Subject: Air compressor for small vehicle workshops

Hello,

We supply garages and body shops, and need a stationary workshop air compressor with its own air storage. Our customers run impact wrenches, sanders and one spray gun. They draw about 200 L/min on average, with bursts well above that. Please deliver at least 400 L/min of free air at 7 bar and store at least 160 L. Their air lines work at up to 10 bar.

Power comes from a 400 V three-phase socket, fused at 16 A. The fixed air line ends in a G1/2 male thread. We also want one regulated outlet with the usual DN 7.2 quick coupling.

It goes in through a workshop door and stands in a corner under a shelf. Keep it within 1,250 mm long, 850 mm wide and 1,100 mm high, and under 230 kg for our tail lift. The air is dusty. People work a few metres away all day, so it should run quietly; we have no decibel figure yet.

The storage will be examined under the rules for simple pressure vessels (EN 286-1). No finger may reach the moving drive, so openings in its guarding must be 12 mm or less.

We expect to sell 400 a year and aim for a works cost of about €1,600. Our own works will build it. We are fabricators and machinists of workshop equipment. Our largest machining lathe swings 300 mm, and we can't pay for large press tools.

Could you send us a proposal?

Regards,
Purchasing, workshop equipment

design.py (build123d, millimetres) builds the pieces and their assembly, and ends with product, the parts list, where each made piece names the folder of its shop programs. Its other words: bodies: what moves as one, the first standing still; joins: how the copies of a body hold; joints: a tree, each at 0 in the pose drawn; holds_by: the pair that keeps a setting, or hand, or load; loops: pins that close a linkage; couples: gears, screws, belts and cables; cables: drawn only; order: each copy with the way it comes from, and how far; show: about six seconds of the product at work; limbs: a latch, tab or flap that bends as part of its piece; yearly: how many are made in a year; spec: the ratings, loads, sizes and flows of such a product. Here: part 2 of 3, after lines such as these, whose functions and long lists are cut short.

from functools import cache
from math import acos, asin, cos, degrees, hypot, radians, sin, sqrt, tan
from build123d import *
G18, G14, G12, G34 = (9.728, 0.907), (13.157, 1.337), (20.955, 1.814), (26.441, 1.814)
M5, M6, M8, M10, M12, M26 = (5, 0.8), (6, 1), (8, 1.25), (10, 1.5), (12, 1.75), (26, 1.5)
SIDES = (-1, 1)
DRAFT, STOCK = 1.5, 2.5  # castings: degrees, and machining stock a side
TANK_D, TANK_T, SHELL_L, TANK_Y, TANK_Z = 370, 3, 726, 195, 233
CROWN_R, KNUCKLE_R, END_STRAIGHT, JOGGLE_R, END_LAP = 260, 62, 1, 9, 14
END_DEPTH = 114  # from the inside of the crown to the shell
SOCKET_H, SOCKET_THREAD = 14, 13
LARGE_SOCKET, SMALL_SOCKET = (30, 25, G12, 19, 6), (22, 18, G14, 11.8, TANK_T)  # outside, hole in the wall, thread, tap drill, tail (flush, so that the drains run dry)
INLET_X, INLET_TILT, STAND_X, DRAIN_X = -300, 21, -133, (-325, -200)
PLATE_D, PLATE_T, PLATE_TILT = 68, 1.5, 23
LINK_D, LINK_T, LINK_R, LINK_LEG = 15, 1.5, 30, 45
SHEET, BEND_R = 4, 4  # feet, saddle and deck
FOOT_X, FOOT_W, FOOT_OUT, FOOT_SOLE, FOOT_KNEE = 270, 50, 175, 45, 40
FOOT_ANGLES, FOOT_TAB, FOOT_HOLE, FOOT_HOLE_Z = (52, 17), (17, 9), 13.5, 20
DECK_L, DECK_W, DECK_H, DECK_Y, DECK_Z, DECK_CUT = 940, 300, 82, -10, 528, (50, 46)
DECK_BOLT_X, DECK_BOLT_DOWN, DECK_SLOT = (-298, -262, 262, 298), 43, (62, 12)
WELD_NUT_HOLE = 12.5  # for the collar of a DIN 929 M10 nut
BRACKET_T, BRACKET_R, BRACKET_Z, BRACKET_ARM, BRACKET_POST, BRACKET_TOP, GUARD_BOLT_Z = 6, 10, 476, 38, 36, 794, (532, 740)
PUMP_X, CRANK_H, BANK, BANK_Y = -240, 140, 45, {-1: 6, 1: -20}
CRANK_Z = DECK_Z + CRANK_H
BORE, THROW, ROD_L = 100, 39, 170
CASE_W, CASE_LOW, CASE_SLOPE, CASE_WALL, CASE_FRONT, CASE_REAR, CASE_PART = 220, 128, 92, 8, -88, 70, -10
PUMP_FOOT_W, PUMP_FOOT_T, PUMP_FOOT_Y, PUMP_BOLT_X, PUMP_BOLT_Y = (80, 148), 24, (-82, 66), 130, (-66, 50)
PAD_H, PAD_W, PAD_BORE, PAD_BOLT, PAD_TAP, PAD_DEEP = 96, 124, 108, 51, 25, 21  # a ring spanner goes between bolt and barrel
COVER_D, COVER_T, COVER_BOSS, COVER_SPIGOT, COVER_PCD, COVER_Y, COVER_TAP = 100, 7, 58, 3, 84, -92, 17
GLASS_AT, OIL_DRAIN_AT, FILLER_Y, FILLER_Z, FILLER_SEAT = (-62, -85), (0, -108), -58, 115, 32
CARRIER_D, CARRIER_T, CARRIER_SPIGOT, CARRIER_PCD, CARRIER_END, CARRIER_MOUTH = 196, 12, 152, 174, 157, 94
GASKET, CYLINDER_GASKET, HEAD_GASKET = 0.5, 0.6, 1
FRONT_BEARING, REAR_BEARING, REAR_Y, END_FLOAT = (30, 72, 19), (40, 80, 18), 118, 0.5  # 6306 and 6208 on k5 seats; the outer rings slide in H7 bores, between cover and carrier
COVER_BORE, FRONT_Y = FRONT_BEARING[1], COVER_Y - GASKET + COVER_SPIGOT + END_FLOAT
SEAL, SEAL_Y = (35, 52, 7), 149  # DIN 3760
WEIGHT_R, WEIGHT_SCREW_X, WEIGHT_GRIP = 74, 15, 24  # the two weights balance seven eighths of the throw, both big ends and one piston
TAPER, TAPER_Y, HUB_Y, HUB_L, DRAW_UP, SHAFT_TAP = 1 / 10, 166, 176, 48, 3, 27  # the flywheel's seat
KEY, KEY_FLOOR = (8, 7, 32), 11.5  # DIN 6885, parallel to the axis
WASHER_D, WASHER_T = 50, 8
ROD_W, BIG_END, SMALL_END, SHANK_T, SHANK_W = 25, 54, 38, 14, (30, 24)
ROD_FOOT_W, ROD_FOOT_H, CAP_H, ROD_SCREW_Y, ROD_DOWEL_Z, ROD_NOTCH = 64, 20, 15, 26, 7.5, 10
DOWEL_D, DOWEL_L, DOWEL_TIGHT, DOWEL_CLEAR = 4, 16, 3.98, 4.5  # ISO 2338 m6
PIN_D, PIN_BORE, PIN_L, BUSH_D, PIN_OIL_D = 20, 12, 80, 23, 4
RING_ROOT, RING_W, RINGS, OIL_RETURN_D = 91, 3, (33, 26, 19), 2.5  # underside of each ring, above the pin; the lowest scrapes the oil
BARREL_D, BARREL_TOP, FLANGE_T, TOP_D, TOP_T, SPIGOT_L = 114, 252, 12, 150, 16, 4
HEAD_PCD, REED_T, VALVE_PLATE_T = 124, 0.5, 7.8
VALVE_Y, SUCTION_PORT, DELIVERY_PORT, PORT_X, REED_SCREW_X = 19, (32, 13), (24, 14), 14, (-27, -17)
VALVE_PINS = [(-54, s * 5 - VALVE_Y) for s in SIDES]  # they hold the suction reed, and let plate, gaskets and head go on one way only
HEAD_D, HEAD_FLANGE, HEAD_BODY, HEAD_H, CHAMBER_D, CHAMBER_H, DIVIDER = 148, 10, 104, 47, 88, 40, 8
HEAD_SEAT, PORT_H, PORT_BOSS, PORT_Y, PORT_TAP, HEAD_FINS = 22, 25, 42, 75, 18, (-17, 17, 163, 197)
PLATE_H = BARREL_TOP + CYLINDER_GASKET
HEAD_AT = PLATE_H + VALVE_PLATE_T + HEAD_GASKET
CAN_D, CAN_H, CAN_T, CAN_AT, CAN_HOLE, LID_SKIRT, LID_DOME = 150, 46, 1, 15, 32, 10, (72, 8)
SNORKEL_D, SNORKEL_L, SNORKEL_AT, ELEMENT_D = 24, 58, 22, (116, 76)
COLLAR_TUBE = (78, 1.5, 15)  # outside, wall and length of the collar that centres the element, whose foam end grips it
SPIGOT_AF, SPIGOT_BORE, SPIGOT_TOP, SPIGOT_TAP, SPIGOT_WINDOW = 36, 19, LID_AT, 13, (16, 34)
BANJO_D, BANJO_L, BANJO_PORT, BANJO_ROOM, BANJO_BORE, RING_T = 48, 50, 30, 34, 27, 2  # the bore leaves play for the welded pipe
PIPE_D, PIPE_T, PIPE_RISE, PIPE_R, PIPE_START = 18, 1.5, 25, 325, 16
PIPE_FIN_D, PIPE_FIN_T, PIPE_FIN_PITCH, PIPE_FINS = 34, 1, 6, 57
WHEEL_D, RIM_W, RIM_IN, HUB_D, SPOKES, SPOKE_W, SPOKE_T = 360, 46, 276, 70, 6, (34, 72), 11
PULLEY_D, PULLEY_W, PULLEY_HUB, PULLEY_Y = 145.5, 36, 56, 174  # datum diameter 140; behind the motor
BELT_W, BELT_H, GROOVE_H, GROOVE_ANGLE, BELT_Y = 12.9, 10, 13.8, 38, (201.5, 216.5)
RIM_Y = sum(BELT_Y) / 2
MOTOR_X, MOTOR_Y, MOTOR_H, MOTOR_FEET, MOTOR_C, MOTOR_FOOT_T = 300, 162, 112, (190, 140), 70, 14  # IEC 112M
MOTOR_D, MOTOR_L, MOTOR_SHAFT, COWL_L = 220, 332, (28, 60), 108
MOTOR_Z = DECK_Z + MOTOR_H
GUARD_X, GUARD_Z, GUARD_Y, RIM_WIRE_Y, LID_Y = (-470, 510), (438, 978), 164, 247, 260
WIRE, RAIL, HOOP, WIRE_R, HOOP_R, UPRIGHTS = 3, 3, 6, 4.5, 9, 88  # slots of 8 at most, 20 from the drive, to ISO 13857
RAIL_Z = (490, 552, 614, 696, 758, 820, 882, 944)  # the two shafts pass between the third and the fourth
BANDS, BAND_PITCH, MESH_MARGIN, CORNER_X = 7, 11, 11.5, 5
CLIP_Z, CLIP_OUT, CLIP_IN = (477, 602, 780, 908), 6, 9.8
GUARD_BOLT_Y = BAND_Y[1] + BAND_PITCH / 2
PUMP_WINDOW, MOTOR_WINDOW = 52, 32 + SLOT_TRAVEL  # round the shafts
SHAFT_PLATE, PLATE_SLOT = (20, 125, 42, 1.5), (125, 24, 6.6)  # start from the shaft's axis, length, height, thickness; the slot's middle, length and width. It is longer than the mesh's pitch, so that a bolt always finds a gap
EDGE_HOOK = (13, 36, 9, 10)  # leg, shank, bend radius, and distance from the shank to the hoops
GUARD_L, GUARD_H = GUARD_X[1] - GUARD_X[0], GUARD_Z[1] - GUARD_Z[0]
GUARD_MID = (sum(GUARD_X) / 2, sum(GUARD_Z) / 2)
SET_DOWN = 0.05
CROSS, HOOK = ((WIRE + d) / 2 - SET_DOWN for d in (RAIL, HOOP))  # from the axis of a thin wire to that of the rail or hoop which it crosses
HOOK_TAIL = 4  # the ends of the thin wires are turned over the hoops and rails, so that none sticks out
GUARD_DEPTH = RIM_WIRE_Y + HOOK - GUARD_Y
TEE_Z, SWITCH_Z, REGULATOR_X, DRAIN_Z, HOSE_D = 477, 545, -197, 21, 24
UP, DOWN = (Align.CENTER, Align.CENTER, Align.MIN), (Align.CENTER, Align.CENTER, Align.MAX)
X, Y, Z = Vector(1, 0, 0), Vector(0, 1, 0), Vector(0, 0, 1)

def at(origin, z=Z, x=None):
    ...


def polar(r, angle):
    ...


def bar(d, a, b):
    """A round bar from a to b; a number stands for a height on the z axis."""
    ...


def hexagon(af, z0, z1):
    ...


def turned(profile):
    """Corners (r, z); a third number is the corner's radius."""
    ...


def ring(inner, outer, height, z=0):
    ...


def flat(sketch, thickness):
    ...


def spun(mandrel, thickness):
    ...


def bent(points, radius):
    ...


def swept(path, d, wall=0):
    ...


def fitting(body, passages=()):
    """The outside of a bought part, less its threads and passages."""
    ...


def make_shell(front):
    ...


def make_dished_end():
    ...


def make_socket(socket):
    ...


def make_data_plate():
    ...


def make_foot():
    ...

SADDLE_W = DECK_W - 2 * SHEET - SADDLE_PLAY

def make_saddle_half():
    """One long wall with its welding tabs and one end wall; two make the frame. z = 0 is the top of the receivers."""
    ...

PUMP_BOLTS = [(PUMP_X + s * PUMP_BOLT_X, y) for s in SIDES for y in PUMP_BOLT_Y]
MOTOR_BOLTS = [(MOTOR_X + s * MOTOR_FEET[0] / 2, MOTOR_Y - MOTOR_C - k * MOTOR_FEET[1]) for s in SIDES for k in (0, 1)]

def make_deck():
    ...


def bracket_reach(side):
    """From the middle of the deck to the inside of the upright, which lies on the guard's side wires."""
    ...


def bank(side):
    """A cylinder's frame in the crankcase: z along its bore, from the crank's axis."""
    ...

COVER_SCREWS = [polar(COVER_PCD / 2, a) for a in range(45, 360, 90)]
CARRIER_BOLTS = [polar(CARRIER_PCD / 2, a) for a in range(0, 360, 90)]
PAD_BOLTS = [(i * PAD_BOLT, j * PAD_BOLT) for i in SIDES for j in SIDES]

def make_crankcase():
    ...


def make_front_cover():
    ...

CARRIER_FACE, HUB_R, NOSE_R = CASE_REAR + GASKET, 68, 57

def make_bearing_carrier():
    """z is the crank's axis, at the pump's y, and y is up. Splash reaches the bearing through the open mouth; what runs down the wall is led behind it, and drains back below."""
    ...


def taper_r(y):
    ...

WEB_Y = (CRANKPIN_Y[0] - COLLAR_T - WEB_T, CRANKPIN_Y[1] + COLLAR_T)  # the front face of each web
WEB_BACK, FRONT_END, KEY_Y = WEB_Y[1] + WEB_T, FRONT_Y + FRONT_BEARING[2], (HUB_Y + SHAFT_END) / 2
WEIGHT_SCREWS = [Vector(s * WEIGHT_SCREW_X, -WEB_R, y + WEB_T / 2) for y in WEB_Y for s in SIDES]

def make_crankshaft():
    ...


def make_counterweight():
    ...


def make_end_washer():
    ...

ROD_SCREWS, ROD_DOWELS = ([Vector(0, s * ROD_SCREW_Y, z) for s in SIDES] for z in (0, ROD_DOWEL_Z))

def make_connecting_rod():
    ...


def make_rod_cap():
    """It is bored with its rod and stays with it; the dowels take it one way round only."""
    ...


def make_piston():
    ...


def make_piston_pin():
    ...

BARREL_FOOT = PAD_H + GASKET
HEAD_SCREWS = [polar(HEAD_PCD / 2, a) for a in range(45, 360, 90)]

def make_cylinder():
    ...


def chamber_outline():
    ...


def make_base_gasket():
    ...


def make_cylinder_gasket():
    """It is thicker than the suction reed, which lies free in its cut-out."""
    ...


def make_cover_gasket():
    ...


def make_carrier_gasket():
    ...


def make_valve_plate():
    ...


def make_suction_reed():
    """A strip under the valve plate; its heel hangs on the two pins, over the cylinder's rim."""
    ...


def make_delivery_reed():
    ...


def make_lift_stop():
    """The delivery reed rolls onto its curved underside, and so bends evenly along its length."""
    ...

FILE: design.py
@cache
def head_casting():
    r, boss = HEAD_D / 2, PORT_BOSS / 2
    with BuildPart() as head:
        with BuildSketch(Plane.XY.offset(-STOCK)):
            with Locations([Rot(0, 0, a) * Pos(r - 20, 0) for a in HEAD_FINS]):
                Rectangle(44, 7)
        extrude(amount=HEAD_H + STOCK + 4, taper=DRAFT)
        with BuildSketch(Plane.XZ) as outline:  # the fins' outer edge
            Polygon((0, -STOCK), (r, -STOCK), (r - 6, HEAD_H + 3), (0, HEAD_H + 3), align=None)
            fillet(outline.vertices().group_by(Axis.Y)[-1].sort_by(Axis.X)[-1], 18)
        revolve(axis=Axis.Z, mode=Mode.INTERSECT)
        with BuildSketch(Plane.XZ) as outline:  # flange and dome
            Polygon((0, -STOCK), (r + 0.4, -STOCK), (r, HEAD_FLANGE), (HEAD_BODY / 2, HEAD_FLANGE), (HEAD_BODY / 2 - 2, HEAD_H), (0, HEAD_H), align=None)
            fillet(outline.vertices().filter_by(lambda v: v.X > 1 and v.Y > 0), 4)
        revolve(axis=Axis.Z)
        with BuildSketch(Plane.XZ) as port:
            Polygon((-boss - 1.5, -STOCK), (boss + 1.5, -STOCK), (boss, PORT_H + boss), (-boss, PORT_H + boss), align=None)
            fillet(port.vertices().group_by(Axis.Y)[-1], boss - 2)
        with BuildPart(mode=Mode.PRIVATE) as ports:
            extrude(Plane.XZ * port.sketch_local, amount=PORT_Y + 5, both=True)
            with BuildSketch(Plane.XY.offset(-STOCK)):
                Rectangle(HEAD_D, 2 * PORT_Y + 2 * STOCK + 2)
            extrude(amount=HEAD_H + 10, taper=DRAFT, mode=Mode.INTERSECT)
        extrude(amount=PORT_Y - 5, both=True)
        add(ports.part)
        with BuildSketch():
            with PolarLocations(HEAD_PCD / 2 - 6.5, 4, 45):
                SlotCenterToCenter(12, 25)
        extrude(amount=HEAD_SEAT + 2, taper=2)
        with BuildSketch(Plane.XY.offset(HEAD_H - 2)):
            with Locations((0, -26)):
                Circle(13)
        extrude(amount=6, taper=10)
        with BuildSketch(Plane.XY.offset(-STOCK)):  # suction chamber in front, delivery chamber behind
            add(chamber_outline())
        extrude(amount=CHAMBER_H + STOCK, taper=2, mode=Mode.SUBTRACT)
    return head.part


HEAD_PORTS = ((-1, G34, 24.5), (1, M26, 24.5))  # side, thread, tap drill


def make_cylinder_head():
    with BuildPart() as head:
        add(head_casting())
        Box(200, 2 * PORT_Y, 100, align=UP, mode=Mode.INTERSECT)
        with Locations([(x, y, HEAD_SEAT) for x, y in HEAD_SCREWS]):
            Cylinder(10, 40, align=UP, mode=Mode.SUBTRACT)
            Hole(5.5, HEAD_SEAT + 1)
        with Locations(VALVE_PINS):
            Hole(DOWEL_CLEAR / 2, 4)
        for side, thread, drill in HEAD_PORTS:
            with Locations(at((0, side * PORT_Y, PORT_H), side * Y)):
                CounterBoreHole(drill / 2, thread[0] / 2, PORT_TAP, PORT_Y - 30)
    return head.part


# ---------------------------------------------------------------- intake filters and cooling pipe
def can_mandrel():
    return bent([(CAN_HOLE / 2, 0), (CAN_D / 2 - CAN_T, 0), (CAN_D / 2 - CAN_T, CAN_H)], 6)


@cache
def make_filter_can():
    with BuildPart() as can:
        add(spun(can_mandrel(), CAN_T))
        add(bar(SNORKEL_D + 0.2, (0, 0, SNORKEL_AT), (0, -CAN_D, SNORKEL_AT)), mode=Mode.SUBTRACT)
    return can.part


def lid_mandrel():
    r, (dome, rise) = CAN_D / 2 + 0.6, LID_DOME
    with BuildLine() as line:
        FilletPolyline((3.3, 0), (13, 0), (dome / 2 - 8, 2.5), (dome / 2, rise), (r, rise), (r, rise + LID_SKIRT + 3), radius=[14, 14, 5, 4])
    return line.wire()


@cache
def make_filter_lid():
    return spun(lid_mandrel(), CAN_T)


def make_filter_collar():
    d, wall, length = COLLAR_TUBE
    return ring(d - 2 * wall, d, length)


def make_inlet_tube():
    return ring(SNORKEL_D - 2, SNORKEL_D, SNORKEL_L)


SPIGOT_PROFILE = [(G34[0] / 2 - 1.3, -15), (G34[0] / 2, -13.7), (G34[0] / 2, -3), (11.8, -3), (11.8, 0)]
SPIGOT_NOSE = [(CAN_HOLE / 2 - 0.1, CAN_AT - CAN_T), (CAN_HOLE / 2 - 0.1, CAN_AT + 3), (13, CAN_AT + 6), (13, 50), (7, 56), (7, SPIGOT_TOP)]


@cache
def make_filter_spigot():
    with BuildPart() as spigot:
        add(hexagon(SPIGOT_AF, 0, CAN_AT - CAN_T))
        add(turned([(0, -15), *SPIGOT_PROFILE, (0, 0)]))
        add(turned([(0, CAN_AT - CAN_T), *SPIGOT_NOSE, (0, SPIGOT_TOP)]))
        add(turned([(0, -15), (SPIGOT_BORE / 2, -15), (SPIGOT_BORE / 2, SPIGOT_WINDOW[1] + 9), (0, SPIGOT_WINDOW[1] + 9 + SPIGOT_BORE / 2 * tan(radians(20)))]), mode=Mode.SUBTRACT)
        add(bar(SPIGOT_WINDOW[0], (0, -20, SPIGOT_WINDOW[1]), (0, 20, SPIGOT_WINDOW[1])), mode=Mode.SUBTRACT)
        with Locations((0, 0, SPIGOT_TOP)):
            CounterBoreHole(2.5, M6[0] / 2, SPIGOT_TAP, SPIGOT_TAP + 3)
    return spigot.part


def in_bank(side, point):
    return (Pos(PUMP_X, 0, CRANK_Z) * bank(side) * Pos(point)).position


BANJO_SEAT = {s: in_bank(s, (0, PORT_Y + RING_T, HEAD_AT + PORT_H)) for s in SIDES}
PIPE_SPAN = BANJO_SEAT[1] - BANJO_SEAT[-1]


def pipe_way(side):
    return -side * PIPE_SPAN.normalized() * cos(radians(PIPE_RISE)) + Z * sin(radians(PIPE_RISE))


def banjo_ports(side):
    """(direction, hole) in a banjo, whose z is the product's y, and whose y is up. The left one also feeds the hose."""
    way = pipe_way(side)
    return [(Vector(-way.X, way.Z, way.Y), PIPE_D + 0.2)] + (side < 0) * [(-Y, LARGE_SOCKET[1])]


BANJO_OUT = [(BANJO_D / 2 - 6, 0), (BANJO_D / 2, 10), (BANJO_D / 2, BANJO_L - 5), (BANJO_D / 2 - 5, BANJO_L)]
BANJO_IN = [(BANJO_BORE / 2, BANJO_L), (BANJO_BORE / 2, BANJO_L - 5), (BANJO_ROOM / 2, BANJO_L - 5), (BANJO_ROOM / 2, 15), (BANJO_BORE / 2, 15), (BANJO_BORE / 2, 0)]


def make_banjo(side):
    with BuildPart() as banjo:
        add(turned(BANJO_OUT + BANJO_IN))
        for way, d in banjo_ports(side):
            add(bar(d, Z * BANJO_PORT, Z * BANJO_PORT + way * BANJO_D), mode=Mode.SUBTRACT)
    return banjo.part


def pipe_line():
    half, (dx, dy) = PIPE_SPAN.length / 2, polar(PIPE_START, PIPE_RISE)
    return [(dx - half, dy, 0), (0, half * tan(radians(PIPE_RISE)), 0), (half - dx, dy, 0)]


def make_cooling_pipe():
    return swept(bent(pipe_line(), PIPE_R), PIPE_D, PIPE_T)


def make_cooling_fin():
    return ring(PIPE_D + 0.1, PIPE_FIN_D, PIPE_FIN_T, -PIPE_FIN_T / 2)


# ---------------------------------------------------------------- drive
def vee(radius, middle, depth=GROOVE_H):
    """The section of a belt or its groove, as (r, z)."""
    low = BELT_W / 2 - depth * tan(radians(GROOVE_ANGLE / 2))
    return [(radius, middle - BELT_W / 2), (radius, middle + BELT_W / 2), (radius - depth, middle + low), (radius - depth, middle - low)]


GROOVES = [y - RIM_Y for y in BELT_Y]
HUB = (HUB_Y - RIM_Y, HUB_Y + HUB_L - RIM_Y)
HUB_BORE = [(taper_r(z + RIM_Y), z) for z in HUB]
WHEEL_KEYWAY, PULLEY_KEYWAY = KEY_FLOOR + KEY[1] + 0.3, MOTOR_SHAFT[0] / 2 + 3.3  # from the axis


def keyway(to):
    return Solid.make_box(to, KEY[0], 200, Plane(origin=(0, -KEY[0] / 2, -100)))


@cache
def flywheel_casting():
    inner, outer, half = RIM_IN / 2, WHEEL_D / 2 + STOCK, RIM_W / 2
    with BuildPart() as blade:  # a slanted spoke, which blows air at the pump
        for r, w in zip((HUB_D / 2 - 8, inner + 3), SPOKE_W):
            with BuildSketch(Plane.YZ.offset(r)):
                Polygon((-w / 2, 0), (2 - w / 2, -SPOKE_T), (5 - w / 2, -SPOKE_T), (w / 2, 0), (w / 2 - 2, SPOKE_T), (w / 2 - 5, SPOKE_T), align=None)
        loft()
    with BuildPart() as wheel:
        add(turned([(inner, 0), (inner + 1, -half), (outer, -half), (outer + 0.6, 0), (outer, half), (inner + 1, half)]))
        add(turned([(0, HUB[0] - STOCK), (HUB_D / 2 - 1, HUB[0] - STOCK), (HUB_D / 2, 0), (HUB_D / 2 - 1, HUB[1] + STOCK), (0, HUB[1] + STOCK)]))
        with PolarLocations(0, SPOKES):
            add(blade.part)
    return wheel.part


def make_flywheel():
    with BuildPart() as wheel:
        add(flywheel_casting())
        add(bar(WHEEL_D, HUB[0], RIM_W / 2), mode=Mode.INTERSECT)
        add(bar(HUB_D, HUB[1], RIM_W / 2), mode=Mode.SUBTRACT)
        for z in GROOVES:
            add(turned(vee(WHEEL_D / 2, z)), mode=Mode.SUBTRACT)
        add(turned([(0, HUB[0]), *HUB_BORE, (0, HUB[1])]), mode=Mode.SUBTRACT)
        add(keyway(WHEEL_KEYWAY), mode=Mode.SUBTRACT)
    return wheel.part


PULLEY_BACK = PULLEY_Y - RIM_Y
SET_SCREW_Z = PULLEY_BACK + 7


def make_motor_pulley():
    with BuildPart() as pulley:
        Cylinder(PULLEY_D / 2, PULLEY_W)
        add(bar(PULLEY_HUB, PULLEY_BACK, 0))
        for z in GROOVES:
            add(turned(vee(PULLEY_D / 2, z)), mode=Mode.SUBTRACT)
        Hole(MOTOR_SHAFT[0] / 2)
        add(keyway(PULLEY_KEYWAY), mode=Mode.SUBTRACT)
        add(bar(M8[0], (0, 0, SET_SCREW_Z), (PULLEY_HUB, 0, SET_SCREW_Z)), mode=Mode.SUBTRACT)
    return pulley.part


BELT_SPAN = Vector(MOTOR_X - PUMP_X, 0, MOTOR_Z - CRANK_Z)


def make_belt():
    r1, r2, span = WHEEL_D / 2, PULLEY_D / 2, BELT_SPAN.length
    angle = degrees(acos((r1 - r2) / span))
    a, b = Vector(polar(r1, angle)), Vector(polar(r2, angle)) + X * span
    with BuildPart() as belt:
        with BuildLine() as path:
            ThreePointArc(a, (-r1, 0), (a.X, -a.Y))
            Line((a.X, -a.Y), (b.X, -b.Y))
            ThreePointArc((b.X, -b.Y), (span + r2, 0), b)
            Line(b, a)
        with BuildSketch(Plane.XZ.rotated((0, 0, angle))):
            Polygon(*vee(r1, 0, BELT_H), align=None)
        sweep(path=path.wire())
    return belt.part


# ---------------------------------------------------------------- guard: wires, resistance welded where they cross
def u_line(length, depth):
    return [(-length / 2, depth, 0), (-length / 2, 0, 0), (length / 2, 0, 0), (length / 2, depth, 0)]


def stub_line(length):
    return [(HOOK + HOOK_TAIL, GUARD_DEPTH, 0), (0, GUARD_DEPTH, 0), (0, 0, 0), (length, 0, 0), (length, CROSS + HOOK_TAIL, 0)]


def loop_line(length, height):
    """A closed frame; its ends are butt welded at the bottom."""
    return [(0.1, -height / 2, 0), *[(i * length / 2, j * height / 2, 0) for i, j in ((1, -1), (1, 1), (-1, 1), (-1, -1))], (-0.1, -height / 2, 0)]


HOOP_SIZE = (GUARD_L - RAIL - HOOP + 2 * SET_DOWN, GUARD_H - 2 * HOOK)

RIB_END, LID_RAIL_END = HOOP_SIZE[1] / 2 - HOOK_TAIL, (HOOP_SIZE[0] - HOOP) / 2 + SET_DOWN
WIRES = {  # corner points, diameter, bend radii
    "Guard rib": ([(-RIB_END, GUARD_DEPTH, 0), *u_line(GUARD_H, GUARD_DEPTH), (RIB_END, GUARD_DEPTH, 0)], WIRE, [HOOK, WIRE_R, WIRE_R, HOOK]),
    "Upper stub": (stub_line(GUARD_Z[1] - RAIL_Z[3] + CROSS), WIRE, [HOOK, WIRE_R, CROSS]),
    "Lower stub": (stub_line(RAIL_Z[2] - GUARD_Z[0] + CROSS), WIRE, [HOOK, WIRE_R, CROSS]),
    "Pump stub": (stub_line(CRANK_Z - PUMP_WINDOW / 2 - GUARD_Z[0]), WIRE, [HOOK, WIRE_R, CROSS]),
    "Motor stub": (stub_line(GUARD_Z[1] - 2 * MOTOR_Z + RAIL_Z[2] + CROSS), WIRE, [HOOK, WIRE_R, CROSS]),  # ends as near the shaft as the lower stub
    "Guard rail": (u_line(GUARD_L, GUARD_DEPTH - CROSS), RAIL, [WIRE_R] * 2),
    "Guard band": (loop_line(GUARD_L + 2 * CROSS, GUARD_H + 2 * (WIRE - SET_DOWN)), WIRE, [HOOP_R] * 4),
    "Guard hoop": (loop_line(*HOOP_SIZE), HOOP, [HOOP_R] * 4),
    "Upright wire": (u_line(GUARD_H, -HOOK - HOOK_TAIL), WIRE, [HOOK] * 2),
    "Long wire": ([(-LID_RAIL_END, 0, 0), (LID_RAIL_END, 0, 0)], RAIL, []),
    "Corner wire": ([(WIRE_R - GUARD_H / 2, 0, 0), (GUARD_H / 2 - WIRE_R, 0, 0)], WIRE, []),
}


def make_wire(name):
    points, d, radii = WIRES[name]
    return swept(bent(points, radii), d) if radii else fitting([bar(d, *points)])


@cache
def make_edge_hook():
    """Its leg is welded to the front of the front half's hoop. Its shank passes between two wires of the rear half, and takes the nut behind them."""
    leg, shank, radius, _ = EDGE_HOOK
    return swept(bent([(0, leg, 0), (0, 0, 0), (shank, 0, 0)], radius), M6[0])


@cache
def make_shaft_plate():
    """Closes the motor's window on one side of the shaft, from whose axis x runs. It slides between the ends of the stubs."""
    start, length, height, thickness = SHAFT_PLATE
    with BuildSketch() as face:
        with Locations((start + length / 2, 0)):
            Rectangle(length, height)
        with Locations((PLATE_SLOT[0], 0)):
            SlotOverall(PLATE_SLOT[1], PLATE_SLOT[2], mode=Mode.SUBTRACT)
    return flat(face.sketch, thickness)

@cache
def make_guard_clip():
    """Goes over both hoops from behind; a screw between them draws its two legs shut. x points into the guard."""
    gap = LID_Y - RIM_WIRE_Y
    with BuildPart() as clip:
        with BuildSketch():
            with Locations((-CLIP_OUT, 0.5)):
                RectangleRounded(CLIP_OUT + CLIP_IN, gap + HOOP + 5, 2, align=(Align.MIN, Align.CENTER))
            with GridLocations(0, gap, 1, 2):
                Circle(HOOP / 2, mode=Mode.SUBTRACT)
            with Locations((0, gap / 2)):
                Rectangle(HOOP - 0.8, 2 * gap, align=(Align.CENTER, Align.MAX), mode=Mode.SUBTRACT)
        extrude(amount=8, both=True)
        add([bar(4, (0, 0, 0), -X * CLIP_OUT), bar(2.7, (0, 0, 0), X * CLIP_IN)], mode=Mode.SUBTRACT)
    return clip.part


# ---------------------------------------------------------------- bought parts
@cache
def make_screw(d, length, af, height, flange=0):
    body = [hexagon(af, 0, height), bar(d, -length, 0)]
    return fitting(body + ([turned([(0, 0), (flange / 2, 0), (flange / 2, 1.5), (af / 2, 3), (0, 3)])] if flange else []))


@cache
def make_cap_screw(d, length, head, key):
    return fitting([bar(head, 0, d), bar(d, -length, 0)], [hexagon(key, 0.45 * d, d)])


@cache
def make_nut(d, af, height, flange=0):
    return fitting([hexagon(af, 0, height)] + ([bar(flange, 0, 1.5)] if flange else []), [bar(d, 0, height)])


@cache
def make_weld_nut():
    return fitting([hexagon(17, 0, 6.85), bar(WELD_NUT_HOLE - 0.1, -1.15, 0)], [bar(M10[0], -1.15, 6.85)])


@cache
def make_tapping_screw():
    return fitting([turned([(0, -16), (0.35, -16), (1.75, -13.2), (1.75, 0), (3.3, 0), (3.3, 1.5), (2.25, 2.9), (0, 2.9)])],
                   [Solid.make_box(a, b, 2, Plane(origin=(-a / 2, -b / 2, 1.2))) for a, b in ((3.6, 0.8), (0.8, 3.6))])


@cache
def make_dowel():
    r = DOWEL_D / 2
    return turned([(0, 0), (r - 0.4, 0), (r, 0.4), (r, DOWEL_L - 0.4), (r - 0.4, DOWEL_L), (0, DOWEL_L)])


@cache
def make_small_end_bush():
    """It is pressed in with its oil hole under the rod's."""
    return fitting([ring(PIN_D, BUSH_D + 0.06, ROD_W, -ROD_W / 2)], [bar(PIN_OIL_D, (0, 0, 0), X * BUSH_D)])


@cache
def make_lock_nut():
    return fitting([hexagon(10, 0, 5.2), bar(9, 5.2, 7)], [bar(6, 0, 7)])


@cache
def make_wing_screw():
    with BuildPart() as screw:
        add(turned([(0, -12), (3, -12), (3, 0), (6, 0), (4.5, 7), (0, 7)]))
        with BuildSketch(Plane.XZ):
            with Locations([Pos(s * 8, 8) * Rot(0, 0, s * 40) for s in SIDES]):
                SlotOverall(17, 9)
        extrude(amount=1.2, both=True)
    return screw.part


def make_race(bearing, outer):
    bore, d, width = bearing
    pitch, ball = (bore + d) / 4, 0.15 * (d - bore)
    seat, free = (d / 2, pitch + 0.8 * ball) if outer else (bore / 2, pitch - 0.6 * ball)
    with BuildPart() as race:
        add(turned([(seat, 0, 1.1), (seat, width, 1.1), (free, width), (free, 0)]))
        with Locations((0, 0, width / 2)):
            Torus(pitch, ball + 0.03 * outer, mode=Mode.SUBTRACT if outer else Mode.ADD)
    return race.part


@cache
def make_split_ring(inner, outer, thickness, gap):
    return fitting([ring(inner, outer, thickness)], [Solid.make_box(outer, gap, thickness, Plane(origin=(0, -gap / 2, 0)))])


def make_piston_ring():
    return make_split_ring(RING_ROOT + 1, BORE - 0.04, RING_W, 0.3)


@cache
def make_oil_ring():
    with BuildPart() as scraper:
        add(make_piston_ring())
        add(ring(BORE - 2, BORE + 1, RING_W - 1.2, 0.6), mode=Mode.SUBTRACT)  # leaves two scraping edges
        with Locations((0, 0, RING_W / 2)):
            with PolarLocations(BORE / 2, 8, 22.5):
                Box(14, 18, 0.8, mode=Mode.SUBTRACT)
    return scraper.part


def make_shaft_seal():
    r, outer, w = SEAL[0] / 2 - 0.01, SEAL[1] / 2 + 0.02, SEAL[2]
    return turned([(outer, 0), (outer, w), (r + 2, w), (r + 2, w - 2), (r, 2), (r + 2, 1), (r + 3.5, 1), (r + 3.5, w - 3), (outer - 2, w - 3), (outer - 2, 0)])


def make_key():
    with BuildSketch() as outline:
        SlotOverall(KEY[2], KEY[0])
    return flat(outline.sketch, KEY[1])


MOTOR_FINS, BOX_Z, BOX_W, BOX_TOP = (-30, COWL_L - MOTOR_L), -92, 108, 172
MOTOR_GLAND = Vector(BOX_W / 2 + 22, 135, BOX_Z + 10)


def make_motor_housing():
    """z is the shaft, from its shoulder; y is up."""
    front, back = MOTOR_FINS
    with BuildPart() as motor:
        with BuildSketch(Plane.XY.offset(back)):
            Circle(88)
            for y in range(-48, 49, 12):
                with Locations((0, y)):
                    Rectangle(2 * sqrt(106 ** 2 - y * y), 3.5)
            for x in range(-48, 49, 12):
                with Locations((x, 0)):
                    Rectangle(3.5, 2 * sqrt(106 ** 2 - x * x))
            with PolarLocations(91, 2, 45, 180):
                Rectangle(22, 18)
        extrude(amount=front - back)
        add(turned([(0, front - 4), (102, front - 4), (102, front + 8), (92, front + 18), (40, -5), (38, -1), (0, -1)]))  # end shield
        with PolarLocations(106, 4):
            add(bar(16, front - 14, front + 12).moved(Pos(-3, 0)))
            add(hexagon(10, front - 19, front + 17).moved(Pos(-3, 0)))  # tie bolts
        add(bar(2 * 88, back - 14, back))
        with Locations([(s * 84, y, z) for s in SIDES for y in (-56, 64) for z in (-110, -180)]):  # pads for feet on either side
            Box(30, 22, 22)
        with Locations([at((s * 99, y, z), s * X) for s in SIDES for y in (-56, 64) for z in (-110, -180)]):
            Cylinder(4, 10, align=DOWN, mode=Mode.SUBTRACT)
        with Locations((106, 6, -135)):
            Box(2, 40, 72)  # rating plate
        for s in SIDES:
            with Locations((s * 86, MOTOR_FOOT_T / 2 - MOTOR_H, -MOTOR_C - MOTOR_FEET[1] / 2)):
                Box(52, MOTOR_FOOT_T, MOTOR_FEET[1] + 28)
                with Locations((-s * 19, 28, 0)):
                    Box(14, 56, MOTOR_FEET[1] + 28)
        with Locations((0, 0, BOX_Z)):  # terminal box and lid
            with BuildSketch(Plane.XZ.offset(-70).shift_origin((0, 70, BOX_Z))):
                RectangleRounded(BOX_W - 16, BOX_W - 16, 6)
        extrude(amount=-50)
        for y, high, grow in ((118, 44, 0), (BOX_TOP - 12, 12, 8)):
            with BuildSketch(Plane.XZ.offset(-y).shift_origin((0, y, BOX_Z))):
                RectangleRounded(BOX_W + grow, BOX_W + grow, 10)
            extrude(amount=-high)
        add(bar(26, MOTOR_GLAND - X * 24, MOTOR_GLAND))
        with Locations((0, 124, BOX_Z - BOX_W / 2 - 14)):  # lifting eye
            Torus(15, 4)
        add(bar(14, (0, 85, BOX_Z - BOX_W / 2 - 14), (0, 110, BOX_Z - BOX_W / 2 - 14)))
        for x, y in MOTOR_BOLTS:
            add(bar(12, (x - MOTOR_X, -MOTOR_H, y - MOTOR_Y), (x - MOTOR_X, MOTOR_FOOT_T - MOTOR_H, y - MOTOR_Y)), mode=Mode.SUBTRACT)
        add(bar(MOTOR_SHAFT[0] + 0.2, -MOTOR_L, 0), mode=Mode.SUBTRACT)
        add(bar(98, -180, -70), mode=Mode.SUBTRACT)  # the rotor's room
    return motor.part


def make_motor_cowl():
    with BuildPart() as cowl:
        with Locations((0, 0, -MOTOR_L)):
            Cylinder(MOTOR_D / 2, COWL_L, align=UP)
        fillet(cowl.edges().group_by(Axis.Z)[0], 26)
        offset(amount=-1.5, openings=cowl.faces().sort_by(Axis.Z)[-1])
        add(ring(2 * 102, MOTOR_D - 1, 3, MOTOR_FINS[1] - 3))
        for way in (X, Y, -X):  # screw heads
            add(bar(9, Z * (MOTOR_FINS[1] - 14) + way * (MOTOR_D / 2 - 1), Z * (MOTOR_FINS[1] - 14) + way * (MOTOR_D / 2 + 3)))
        grid = [(x, y) for x in range(-77, 78, 11) for y in range(-77, 78, 11) if hypot(x, y) < 77 and max(abs(x), abs(y)) != 22]
        with BuildSketch(Plane.XY.offset(-MOTOR_L)):
            with Locations(grid):
                Rectangle(7, 7)
        extrude(amount=2, mode=Mode.SUBTRACT)
    return cowl.part


def make_motor_shaft():
    d, length = MOTOR_SHAFT
    with BuildPart() as shaft:
        add(bar(d - 0.02, 25 - MOTOR_L, length))
        add(bar(97, -179, -71))
        with Locations((d / 2 - 4, 0, length / 2)):
            Box(KEY[1], KEY[0] - 0.03, 50, align=(Align.MIN, Align.CENTER, Align.CENTER))
        with Locations((0, 0, 55 - MOTOR_L)):
            with PolarLocations(46, 7):
                Box(70, 3, 40)  # fan
    return shaft.part


def make_plug(thread, length, af, height):
    return fitting([bar(thread[0], -length, 0), hexagon(af, 0, height)])


def make_sight_glass():
    return fitting([bar(G34[0], -11, 0), hexagon(34, 0, 8), bar(30, 8, 10)], [bar(18, -11, 3), bar(22, 3, 10)])


def make_breather():
    return fitting([bar(G14[0], -11, 0), bar(20, 0, 4), hexagon(26, 4, 13)], [bar(5, -11, 8), bar(3, (0, -15, 7), (0, 15, 7))])


@cache
def make_hollow_screw():
    length = BANJO_L + 2 * RING_T + 15
    cross = BANJO_PORT - BANJO_L - RING_T
    return fitting([bar(M26[0], -length, 0), hexagon(32, 0, 9)], [bar(16, -length, cross + 8), bar(12, (-14, 0, cross), (14, 0, cross))])


def make_valve_body(thread, length, af, bore):
    """Mini ball valve: male thread below z = 0, female at the top, the stem along y."""
    ball = length / 2 - 3
    return fitting([bar(thread[0], -10, 0), hexagon(af, 0, length)],
                   [bar(bore, -10, length), bar(thread[0], length - 10, length), Solid.make_sphere(0.7 * bore + 0.1).moved(Pos(0, 0, ball)), bar(5.2, (0, 0, ball), (0, af, ball))])


def make_valve_handle(length, af, bore):
    with BuildPart() as handle:
        Sphere(0.7 * bore)
        add(bar(5, (0, 0, 0), (0, af / 2 + 2, 0)))
        with BuildSketch(Plane.XZ.offset(-af / 2 - 0.3)):
            with Locations((0, 0.2 * length)):
                SlotOverall(0.85 * length, 0.5 * af, rotation=90)
        extrude(amount=-0.65 * af, taper=6)
        add(bar(bore, (-af, 0, 0), (af, 0, 0)).rotate(Axis.Y, 90), mode=Mode.SUBTRACT)
    return handle.part


CHECK_H, CHECK_IN = 17, 30


def make_check_valve():
    """Angle check valve: it screws into the receiver along -z and takes the hose from -x."""
    def across(d, x0, x1):
        return bar(d, (x0, 0, CHECK_H), (x1, 0, CHECK_H))
    cap = hexagon(32, 34, 42).moved(at((0, 0, CHECK_H), X))
    return fitting([bar(G12[0], -11, 0), bar(26, 0, CHECK_H), across(30, -CHECK_IN, 0), across(33.5, -12, 24), across(38, 24, 34), cap, bar(11, (-20, 0, CHECK_H), (-20, 22, CHECK_H + 16))],
                   [bar(14, -11, CHECK_H), across(15, -CHECK_IN, 10), across(G12[0], -CHECK_IN, 12 - CHECK_IN)])


INLET = Pos(INLET_X, -TANK_Y, TANK_Z) * Rot(INLET_TILT, 0, 0) * Pos(0, 0, TANK_D / 2 + SOCKET_H)
HOSE_TOP = BANJO_SEAT[-1] + Y * BANJO_PORT - Z * (BANJO_D / 2 + SOCKET_H)
HOSE_LOW = (INLET * Pos(-CHECK_IN, 0, CHECK_H)).position
ELBOW = [Vector(0, 0, 0), Vector(-60, 0, 0), Vector(-60, 0, 0) + Vector(polar(40, 135))]
FERRULE, FERRULE_D = 42, 28


def make_hose_nipple():
    return fitting([bar(G12[0], -11, 0), hexagon(27, 0, 12), bar(20, 12, 16), bar(FERRULE_D, 16, 16 + FERRULE)], [bar(14, -11, 20), bar(HOSE_D, 20, 16 + FERRULE)])


def make_hose_elbow():
    path, way = bent(ELBOW, 50), Vector(polar(1, 135))
    nut = hexagon(30, 0, 16).moved(at((0, 0, 0), -X))
    return fitting([bar(G12[0], (11, 0, 0), (0, 0, 0)), nut, swept(path, 19), bar(FERRULE_D, ELBOW[2], ELBOW[2] + way * FERRULE)],
                   [swept(path, 14), bar(14, (11, 0, 0), (0, 0, 0)), bar(14, ELBOW[2], ELBOW[2] + way * 4), bar(HOSE_D, ELBOW[2] + way * 4, ELBOW[2] + way * FERRULE)])


def make_hose():
    way = Vector(polar(1, 135))
    top, low = HOSE_TOP - Z * (16 + FERRULE), HOSE_LOW + ELBOW[2] + way * FERRULE
    with BuildLine() as path:
        Line(top + Z * (FERRULE - 4), top - Z * 4)
        Spline(top - Z * 4, (-463, 98, 655), (-492, -10, 526), (-482, -150, 456), low + way * 4, tangents=(-Z, -way))
        Line(low + way * 4, low - way * (FERRULE - 4))
    return swept(path.wire(), HOSE_D, 4)


STAND = TANK_Z + TANK_D / 2 + SOCKET_H
TEE_ARM, SWITCH_ARM = 15, 24


def make_union():
    top = TEE_Z - TEE_ARM - STAND
    return fitting([bar(G14[0], -10, top + 9), hexagon(19, 0, 7), bar(17, 7, 13), hexagon(21, 13, top - 4), hexagon(17, top - 4, top)], [bar(7, -10, top + 9)])


def make_tee(arm=TEE_ARM):
    """Female G1/4 all round; the run is z, the branch -y."""
    ports = [bar(G14[0], way * (arm - 10), way * arm) for way in (Z, -Z)] + [bar(G14[0], -Y * 8, -Y * 18)]
    return fitting([bar(17.5, -arm, arm), bar(17, (0, 0, 0), -Y * 18)], [bar(8, -arm, arm), bar(8, (0, 0, 0), -Y * 18), *ports])


def make_extension():
    top = SWITCH_Z - SWITCH_ARM - TEE_Z - TEE_ARM
    return fitting([bar(G14[0], -9, top + 9), hexagon(17, 0, top)], [bar(8, -9, top + 9)])


def make_safety_valve():
    return fitting([bar(G14[0], -9, 0), hexagon(19, 0, 9), turned([(0, 9), (7.5, 9), (7.5, 34), (6, 39), (2, 42), (0, 42)])], [bar(7, -9, 6), bar(4, (-9, 0, 16), (9, 0, 16))])


SWITCH_BOX, SWITCH_AT = (98, 66, 86), Vector(4, -6, 26)
SWITCH_GLANDS = [SWITCH_AT + Vector(x, SWITCH_BOX[1] / 2 + 16, 14) for x in (-24, 24)]


def make_pressure_switch():
    """Its four-way flange is at the origin: receiver below, gauge in front, regulator on the left."""
    with BuildPart() as switch:
        with Locations(SWITCH_AT):
            Box(*SWITCH_BOX, align=UP)
        fillet(switch.edges().filter_by(Axis.Z) + switch.faces().sort_by(Axis.Z)[-1].edges(), 4)
        with Locations(SWITCH_AT + Vector(13, -SWITCH_BOX[1] / 2, 14)):  # the cover's screw, at the foot of a groove
            Cone(6, 0.5, 58, align=UP, mode=Mode.SUBTRACT)
            add(bar(5, (0, 2.5, 0), (0, 2.5, 3)))
        add(bar(44, 9, SWITCH_AT.Z))
        for way in (-Z, -Y, -X):
            add(bar(21, way * -10, way * SWITCH_ARM))
        for gland in SWITCH_GLANDS:
            add(bar(22, gland - Y * 18, gland))
        add(bar(10, (30, 0, 2), (30, 0, SWITCH_AT.Z)))  # unloader
        for way in (-Z, -Y, -X):
            add(bar(8, way * -4, way * SWITCH_ARM), mode=Mode.SUBTRACT)
            add(bar(G14[0], way * (SWITCH_ARM - 14), way * SWITCH_ARM), mode=Mode.SUBTRACT)
        with Locations(SWITCH_KNOB):
            Hole(4.1, 8)
    return switch.part


SWITCH_KNOB = SWITCH_AT + Vector(18, 0, SWITCH_BOX[2])


def make_switch_knob():
    with BuildPart() as knob:
        with BuildSketch(Plane.XY.offset(0.2)):
            SlotOverall(32, 13, rotation=-35)
        extrude(amount=13, taper=8)
        add(bar(8, -7, 1))
    return knob.part


REGULATOR_W = 38


def make_regulator():
    half, inlet = REGULATOR_W / 2, STAND_X - SWITCH_ARM - REGULATOR_X
    with BuildPart() as body:
        Box(REGULATOR_W, REGULATOR_W, 36)
        fillet(body.edges().filter_by(Axis.Z), 8)
        add(bar(26, 18, 30))
        add(hexagon(16, half, inlet).moved(at((0, 0, 0), X)))
        add(bar(G14[0], X * inlet, X * (inlet + 10)))
        for solid in (bar(8, X * (inlet + 10), -X * half), bar(G14[0], -X * (half - 11), -X * half), bar(4, (0, 0, 0), -Y * half), bar(G18[0], -Y * (half - 11), -Y * half), bar(8.2, 20, 30)):
            add(solid, mode=Mode.SUBTRACT)
    return body.part


def make_regulator_knob():
    with BuildPart() as knob:
        add(turned([(0, -9), (4, -9), (4, 0.2), (12.9, 0.2), (12.9, 6), (12.5, 29), (0, 29)]))
        with PolarLocations(13.3, 12):
            add(bar(3, 8, 30), mode=Mode.SUBTRACT)
    return knob.part


def make_coupling():
    return fitting([bar(G14[0], -10, 0), hexagon(21, 0, 12), turned([(0, 12), (10, 12), (10, 16), (12.5, 18), (12.5, 26), (11.5, 28), (11.5, 32), (12.5, 34), (12.5, 40), (9, 41), (9, 44), (0, 44)])],
                   [bar(7.2, -10, 44), bar(12, 28, 44)])


LARGE_GAUGE, SMALL_GAUGE, GAUGE_NECK = (49, 27.5), (39, 26), 8  # case diameter and depth


def make_gauge_stem(thread, length, tip):
    with BuildPart() as stem:
        Box(14, 14, GAUGE_NECK, align=UP)
        Cylinder(thread[0] / 2, length - 2, align=DOWN)
        chamfer(stem.edges().group_by(Axis.Z)[0], thread[1] / 2)
        Cylinder(tip / 2, length, align=DOWN)
        Cylinder(tip / 4, length + 2, align=DOWN, mode=Mode.SUBTRACT)
    return stem.part


def make_gauge_case(d, depth):
    with BuildPart() as case:
        add(bar(d - 2, GAUGE_NECK, GAUGE_NECK + depth))
        fillet(case.edges().group_by(Axis.Z)[0], 2)
        add(bar(d, GAUGE_NECK + depth - 6, GAUGE_NECK + depth))
        fillet(case.edges().group_by(Axis.Z)[-1], 0.9)
        add(bar(d - 5, GAUGE_NECK + depth - 5, GAUGE_NECK + depth), mode=Mode.SUBTRACT)
    return case.part


def make_dial(d, depth):
    with BuildPart() as dial:
        with BuildSketch(Plane.XY.offset(GAUGE_NECK + depth - 5)):
            Circle(d / 2 - 2.6)
            for radius, count, length, width in ((0.385, 51, 0.03, 0.005), (0.37, 11, 0.06, 0.012)):
                with PolarLocations(d * radius, count, -45, 270, endpoint=True):
                    Rectangle(d * length, d * width, mode=Mode.SUBTRACT)
        extrude(amount=0.5)
    return dial.part


def make_pointer(d, depth):
    with BuildPart() as pointer:
        with BuildSketch(Plane.XY.offset(GAUGE_NECK + depth - 4.3)):
            Circle(d * 0.05)
            Polygon((-d * 0.025, -d * 0.13), (d * 0.025, -d * 0.13), (d * 0.004, d * 0.36), (-d * 0.004, d * 0.36), align=None, rotation=135)
        extrude(amount=0.5)
    return pointer.part


@cache
def make_pipe_fitting():
    return fitting([bar(G12[0], -11, 0), hexagon(27, 0, 7), bar(20, 7, 10), hexagon(27, 10, 25)], [bar(12, -11, 25), bar(LINK_D + 0.1, 6, 25)])


DRAIN_DROP = TANK_Z - TANK_D / 2 - SOCKET_H - DRAIN_Z


def make_drain_fitting(tee):
    """Push-in elbow or tee for 8 mm tube; it screws in along +z. The tee's front leg ends in an elbow."""
    hub = -Z * DRAIN_DROP
    legs = [(hub - Y * (62 if tee else 8), hub + Y * 24)] + tee * [(hub - Y * 53, hub - Y * 53 - X * 26)]
    bores = [bar(5, 9, -DRAIN_DROP), bar(8, hub - Y * (58 if tee else 4), hub + Y * 24)] + tee * [bar(7, hub - Y * 53, hub - Y * 53 - X * 26)]
    return fitting([bar(G14[0], 0, 9), hexagon(17, -5, 0), bar(11, 0, -DRAIN_DROP), *[bar(14 - k, a, b) for k, (a, b) in enumerate(legs)]], bores)


def make_push_in():
    return fitting([bar(G14[0], -8, 0), hexagon(15, 0, 12), bar(13, 12, 22)], [bar(6, -8, 22), bar(8, 6, 22)])


def make_mains_plug():
    return turned([(0, 0), (11, 0), (17, 25), (27, 45), (27, 85), (30, 85), (30, 92), (28, 92), (28, 128), (25, 128), (25, 95), (0, 95)])


# ---------------------------------------------------------------- where the pieces stand
PUMP = Pos(PUMP_X, 0, CRANK_Z)
CRANK, MOTOR = at((PUMP_X, 0, CRANK_Z), Y, -X), at((MOTOR_X, MOTOR_Y, MOTOR_Z), Y, -X)
FRONT = at((PUMP_X, COVER_Y, CRANK_Z), -Y, X)
BANKS = [PUMP * bank(s) for s in SIDES]
BANK_AXIS = [Vector(s * sin(radians(BANK)), 0, cos(radians(BANK))) for s in SIDES]
PIN_H = THROW * cos(radians(BANK)) + sqrt(ROD_L ** 2 - (THROW * sin(radians(BANK))) ** 2)  # with the crankpin at the top

PISTONS = [b * Pos(0, 0, PIN_H) for b in BANKS]
BIG_ENDS = [Vector(PUMP_X, BANK_Y[s], CRANK_Z + THROW) for s in SIDES]
RODS = [at(big, -s * Y, piston.position - big) for s, big, piston in zip(SIDES, BIG_ENDS, PISTONS)]
FILTERS = [at(in_bank(s, (0, -PORT_Y, HEAD_AT + PORT_H)), -Y, X) for s in SIDES]
BANJOS = [at(BANJO_SEAT[s], Y, -X) for s in SIDES]
PIPE = at((BANJO_SEAT[-1] + BANJO_SEAT[1]) / 2 + Y * BANJO_PORT, PIPE_SPAN.cross(Z), PIPE_SPAN)
END_X = SHELL_L / 2 + END_DEPTH
ENDS = [(s, Vector(s * END_X, t * TANK_Y, TANK_Z)) for t in SIDES for s in SIDES]
END_SEAT = TANK_T - 0.25  # the sockets' shoulders on the crown
END_PORTS = [p + X * s * (END_SEAT + SOCKET_H) for s, p in ENDS]
DRAIN_TEE = Vector(-FOOT_X, -TANK_Y - FOOT_OUT + SHEET / 2 + 18, FOOT_HOLE_Z)
DRAINS = [Vector(x, t * TANK_Y, DRAIN_Z) for x, t in zip(DRAIN_X, SIDES)]
SWITCH, REGULATOR = Vector(STAND_X, -TANK_Y, SWITCH_Z), Vector(REGULATOR_X, -TANK_Y, SWITCH_Z)
GAUGES = [at(SWITCH - Y * SWITCH_ARM, -Y, X), at(REGULATOR - Y * REGULATOR_W / 2, -Y, X)]
OUTLET_VALVE, DRAIN_VALVE = (34, 24, 10), (30, 17, 7)  # length, across flats, bore
VALVES = [at(END_PORTS[0], -X, -Y), at(DRAIN_TEE + X * 20, X, Y)]
BALLS = [place * Pos(0, 0, size[0] / 2 - 3) for place, size in zip(VALVES, (OUTLET_VALVE, DRAIN_VALVE))]
MAINS_PLUG = Vector(20, 345, 30)  # on the floor behind the receivers
MESH_X = [GUARD_MID[0] + (HOOP_SIZE[0] - 2 * MESH_MARGIN) * (k / (UPRIGHTS - 1) - 0.5) for k in range(UPRIGHTS)]
PUMP_STUB_X, MOTOR_STUB_X = ([x for x in MESH_X if abs(x - shaft) < width / 2] for shaft, width in ((PUMP_X, PUMP_WINDOW), (MOTOR_X, MOTOR_WINDOW)))
STUB_X = PUMP_STUB_X + MOTOR_STUB_X
RIB_X = [x for x in MESH_X if x not in STUB_X]
CLIPS = [at((GUARD_MID[0] + s * HOOP_SIZE[0] / 2, (RIM_WIRE_Y + LID_Y) / 2, z), -s * Z, -s * X) for s in SIDES for z in CLIP_Z]

GUARD_BOLTS = [(s, Vector(s * bracket_reach(s), GUARD_BOLT_Y, z)) for s in SIDES for z in GUARD_BOLT_Z]
MESH_GAPS = [(a + b) / 2 for a, b in zip(MESH_X, MESH_X[1:])]
PLATE_BOLTS = [Vector(min(MESH_GAPS, key=lambda x: abs(x - MOTOR_X - s * PLATE_SLOT[0])), GUARD_Y, MOTOR_Z) for s in SIDES]
EDGE_HOOKS = [(s, Vector(x, RIM_WIRE_Y - (HOOP + M6[0]) / 2 + SET_DOWN, GUARD_MID[1] + s * (HOOP_SIZE[1] / 2 - EDGE_HOOK[3]))) for s in SIDES for x in MESH_GAPS[13::15]]
EDGE_NUTS = [Vector(p.X, LID_Y + HOOK + WIRE / 2, p.Z) for _, p in EDGE_HOOKS]

if __name__ == "__main__":
    end, foot, saddle, large_socket, small_socket = make_dished_end(), make_foot(), make_saddle_half(), make_socket(LARGE_SOCKET), make_socket(SMALL_SOCKET)
    rod, cap, piston, pin, cylinder, head = make_connecting_rod(), make_rod_cap(), make_piston(), make_piston_pin(), make_cylinder(), make_cylinder_head()
    wire, fin, pipe_path, belt = {name: make_wire(name) for name in WIRES}, make_cooling_fin(), bent(pipe_line(), PIPE_R), make_belt()
    assembly = Compound(children=[
        Pos(0, -TANK_Y, TANK_Z) * make_shell(True),  # Front shell-1
        Pos(0, TANK_Y, TANK_Z) * make_shell(False),  # Rear shell-1
        *[at(p, -s * X) * end for s, p in ENDS],  # Dished end
        *[at(p + X * s * END_SEAT, s * X) * large_socket for s, p in ENDS],  # Large socket
        INLET * Pos(0, 0, -SOCKET_H) * large_socket,  # Large socket-5
        at(HOSE_TOP + Z * SOCKET_H, -Z) * make_socket(LARGE_SOCKET),  # Hose socket-1
        *[at(p + Z * (DRAIN_DROP + SOCKET_H), -Z) * small_socket for p in DRAINS],  # Small socket
        Pos(STAND_X, -TANK_Y, STAND - SOCKET_H) * small_socket,  # Small socket-3
        Pos(CROWN_R - END_X, -TANK_Y, TANK_Z) * Rot(0, 90 + PLATE_TILT, 0) * Pos(0, 0, -CROWN_R - TANK_T) * make_data_plate(),  # Data plate-1
        *[at((s * FOOT_X, t * TANK_Y, TANK_Z), u * X, u * Y) * foot for t in SIDES for u in SIDES for s in SIDES],  # Foot
        *[Pos(0, DECK_Y, TANK_Z + TANK_D / 2) * Rot(0, 0, a) * saddle for a in (0, 180)],  # Saddle half
        *[at((x, DECK_Y + s * (SADDLE_W / 2 - SHEET), DECK_Z - DECK_BOLT_DOWN), -s * Y) * make_weld_nut() for s in SIDES for x in DECK_BOLT_X],  # Weld nut
        *[at((x, y, DECK_Z - SHEET), -Z) * make_weld_nut() for x, y in PUMP_BOLTS],  # Weld nut
        Pos(0, DECK_Y, DECK_Z) * make_deck(),  # Deck-1
        *[at((x, DECK_Y + s * DECK_W / 2, DECK_Z - DECK_BOLT_DOWN), s * Y) * make_screw(10, 20, 15, 9, 22) for s in SIDES for x in DECK_BOLT_X],  # Deck bolt
        PUMP * make_crankcase(),  # Crankcase-1
        *[Pos(x, y, DECK_Z + PUMP_FOOT_T) * make_screw(10, 40, 15, 9, 22) for x, y in PUMP_BOLTS],  # Pump bolt
        FRONT * make_cover_gasket(),  # Cover gasket-1
        FRONT * Pos(0, 0, GASKET) * make_front_cover(),  # Front cover-1
        *[FRONT * Pos(x, y, GASKET + COVER_T) * make_screw(6, 20, 10, 4) for x, y in COVER_SCREWS],  # Cover screw, thread lock
        FRONT * Pos(GLASS_AT) * make_sight_glass(),  # Sight glass-1
        FRONT * Pos(GLASS_AT) * fitting([bar(22, 3, 7)]),  # Sight window-1
        FRONT * Pos(OIL_DRAIN_AT) * make_plug(G14, 10, 17, 6),  # Oil plug-1
        PUMP * Pos(0, FILLER_Y, FILLER_Z) * make_breather(),  # Breather-1
        CRANK * Pos(0, 0, CASE_REAR) * make_carrier_gasket(),  # Carrier gasket-1
        CRANK * make_bearing_carrier(),  # Bearing carrier-1
        *[CRANK * Pos(x, y, CARRIER_FACE + CARRIER_T) * make_screw(10, 25, 16, 6.4) for x, y in CARRIER_BOLTS],  # Carrier bolt, thread lock
        CRANK * make_crankshaft(),  # Crankshaft-1
        *[CRANK * Pos(0, 0, y) * make_counterweight() for y in WEB_Y],  # Counterweight
        *[CRANK * at(p - Y * WEIGHT_GRIP, -Y) * make_cap_screw(8, 40, 13, 6) for p in WEIGHT_SCREWS],  # Weight screw, thread lock
        CRANK * Pos(0, 0, FRONT_Y) * make_race(FRONT_BEARING, False),  # Front bearing inner ring-1
        CRANK * Pos(0, 0, FRONT_Y) * make_race(FRONT_BEARING, True),  # Front bearing outer ring-1
        CRANK * Pos(0, 0, REAR_Y) * make_race(REAR_BEARING, False),  # Rear bearing inner ring-1
        CRANK * Pos(0, 0, REAR_Y) * make_race(REAR_BEARING, True),  # Rear bearing outer ring-1
        CRANK * Pos(0, 0, SEAL_Y) * make_shaft_seal(),  # Shaft seal-1
        CRANK * Pos(0, 0, HUB_Y + HUB_L) * make_end_washer(),  # End washer-1
        CRANK * Pos(0, 0, HUB_Y + HUB_L + WASHER_T) * make_screw(12, 35, 18, 7.5),  # Crank bolt, thread lock-1
        CRANK * at((0, -KEY_FLOOR, KEY_Y), -Y, Z) * make_key(),  # Key-1
        CRANK * Pos(0, 0, RIM_Y) * Rot(0, 0, -90) * make_flywheel(),  # Flywheel-1
        *[place * rod for place in RODS],  # Connecting rod
        *[place * cap for place in RODS],  # Rod cap
        *[place * at(p - X * DOWEL_L / 2, X) * make_dowel() for place in RODS for p in ROD_DOWELS],  # Rod dowel
        *[place * at(p + X * ROD_FOOT_H, X) * make_cap_screw(6, 35, 10, 5) for place in RODS for p in ROD_SCREWS],  # Rod screw, thread lock
        *[place * Pos(ROD_L, 0) * make_small_end_bush() for place in RODS],  # Small-end bush
        *[place * piston for place in PISTONS],  # Piston
        *[place * Rot(90, 0, 0) * pin for place in PISTONS],  # Piston pin
        *[place * at((0, s * (PIN_L / 2 + 0.25), 0), s * Y) * make_split_ring(16.4, 21, 1, 5) for place in PISTONS for s in SIDES],  # Pin circlip
        *[place * Pos(0, 0, z) * Rot(0, 0, 120 * k) * make_piston_ring() for place in PISTONS for k, z in enumerate(RINGS[:2])],  # Piston ring
        *[place * Pos(0, 0, RINGS[2]) * Rot(0, 0, 240) * make_oil_ring() for place in PISTONS],  # Oil ring
        *[b * Pos(0, 0, PAD_H) * make_base_gasket() for b in BANKS],  # Base gasket
        *[b * Rot(0, 0, -45) * cylinder for b in BANKS],  # Cylinder
        *[b * Pos(x, y, BARREL_FOOT + FLANGE_T) * make_screw(10, 25, 16, 6.4) for b in BANKS for x, y in PAD_BOLTS],  # Cylinder bolt, thread lock
        *[b * Pos(0, 0, BARREL_TOP) * make_cylinder_gasket() for b in BANKS],  # Cylinder gasket
        *[b * Pos(0, 0, PLATE_H - REED_T) * make_suction_reed() for b in BANKS],  # Suction reed
        *[b * Pos(0, 0, PLATE_H) * make_valve_plate() for b in BANKS],  # Valve plate
        *[b * Pos(x, y, PLATE_H + (VALVE_PLATE_T - DOWEL_L) / 2) * make_dowel() for b in BANKS for x, y in VALVE_PINS],  # Valve pin
        *[b * Pos(0, VALVE_Y, PLATE_H + VALVE_PLATE_T) * make_delivery_reed() for b in BANKS],  # Delivery reed
        *[b * Pos(0, VALVE_Y, PLATE_H + VALVE_PLATE_T + REED_T) * make_lift_stop() for b in BANKS],  # Lift stop
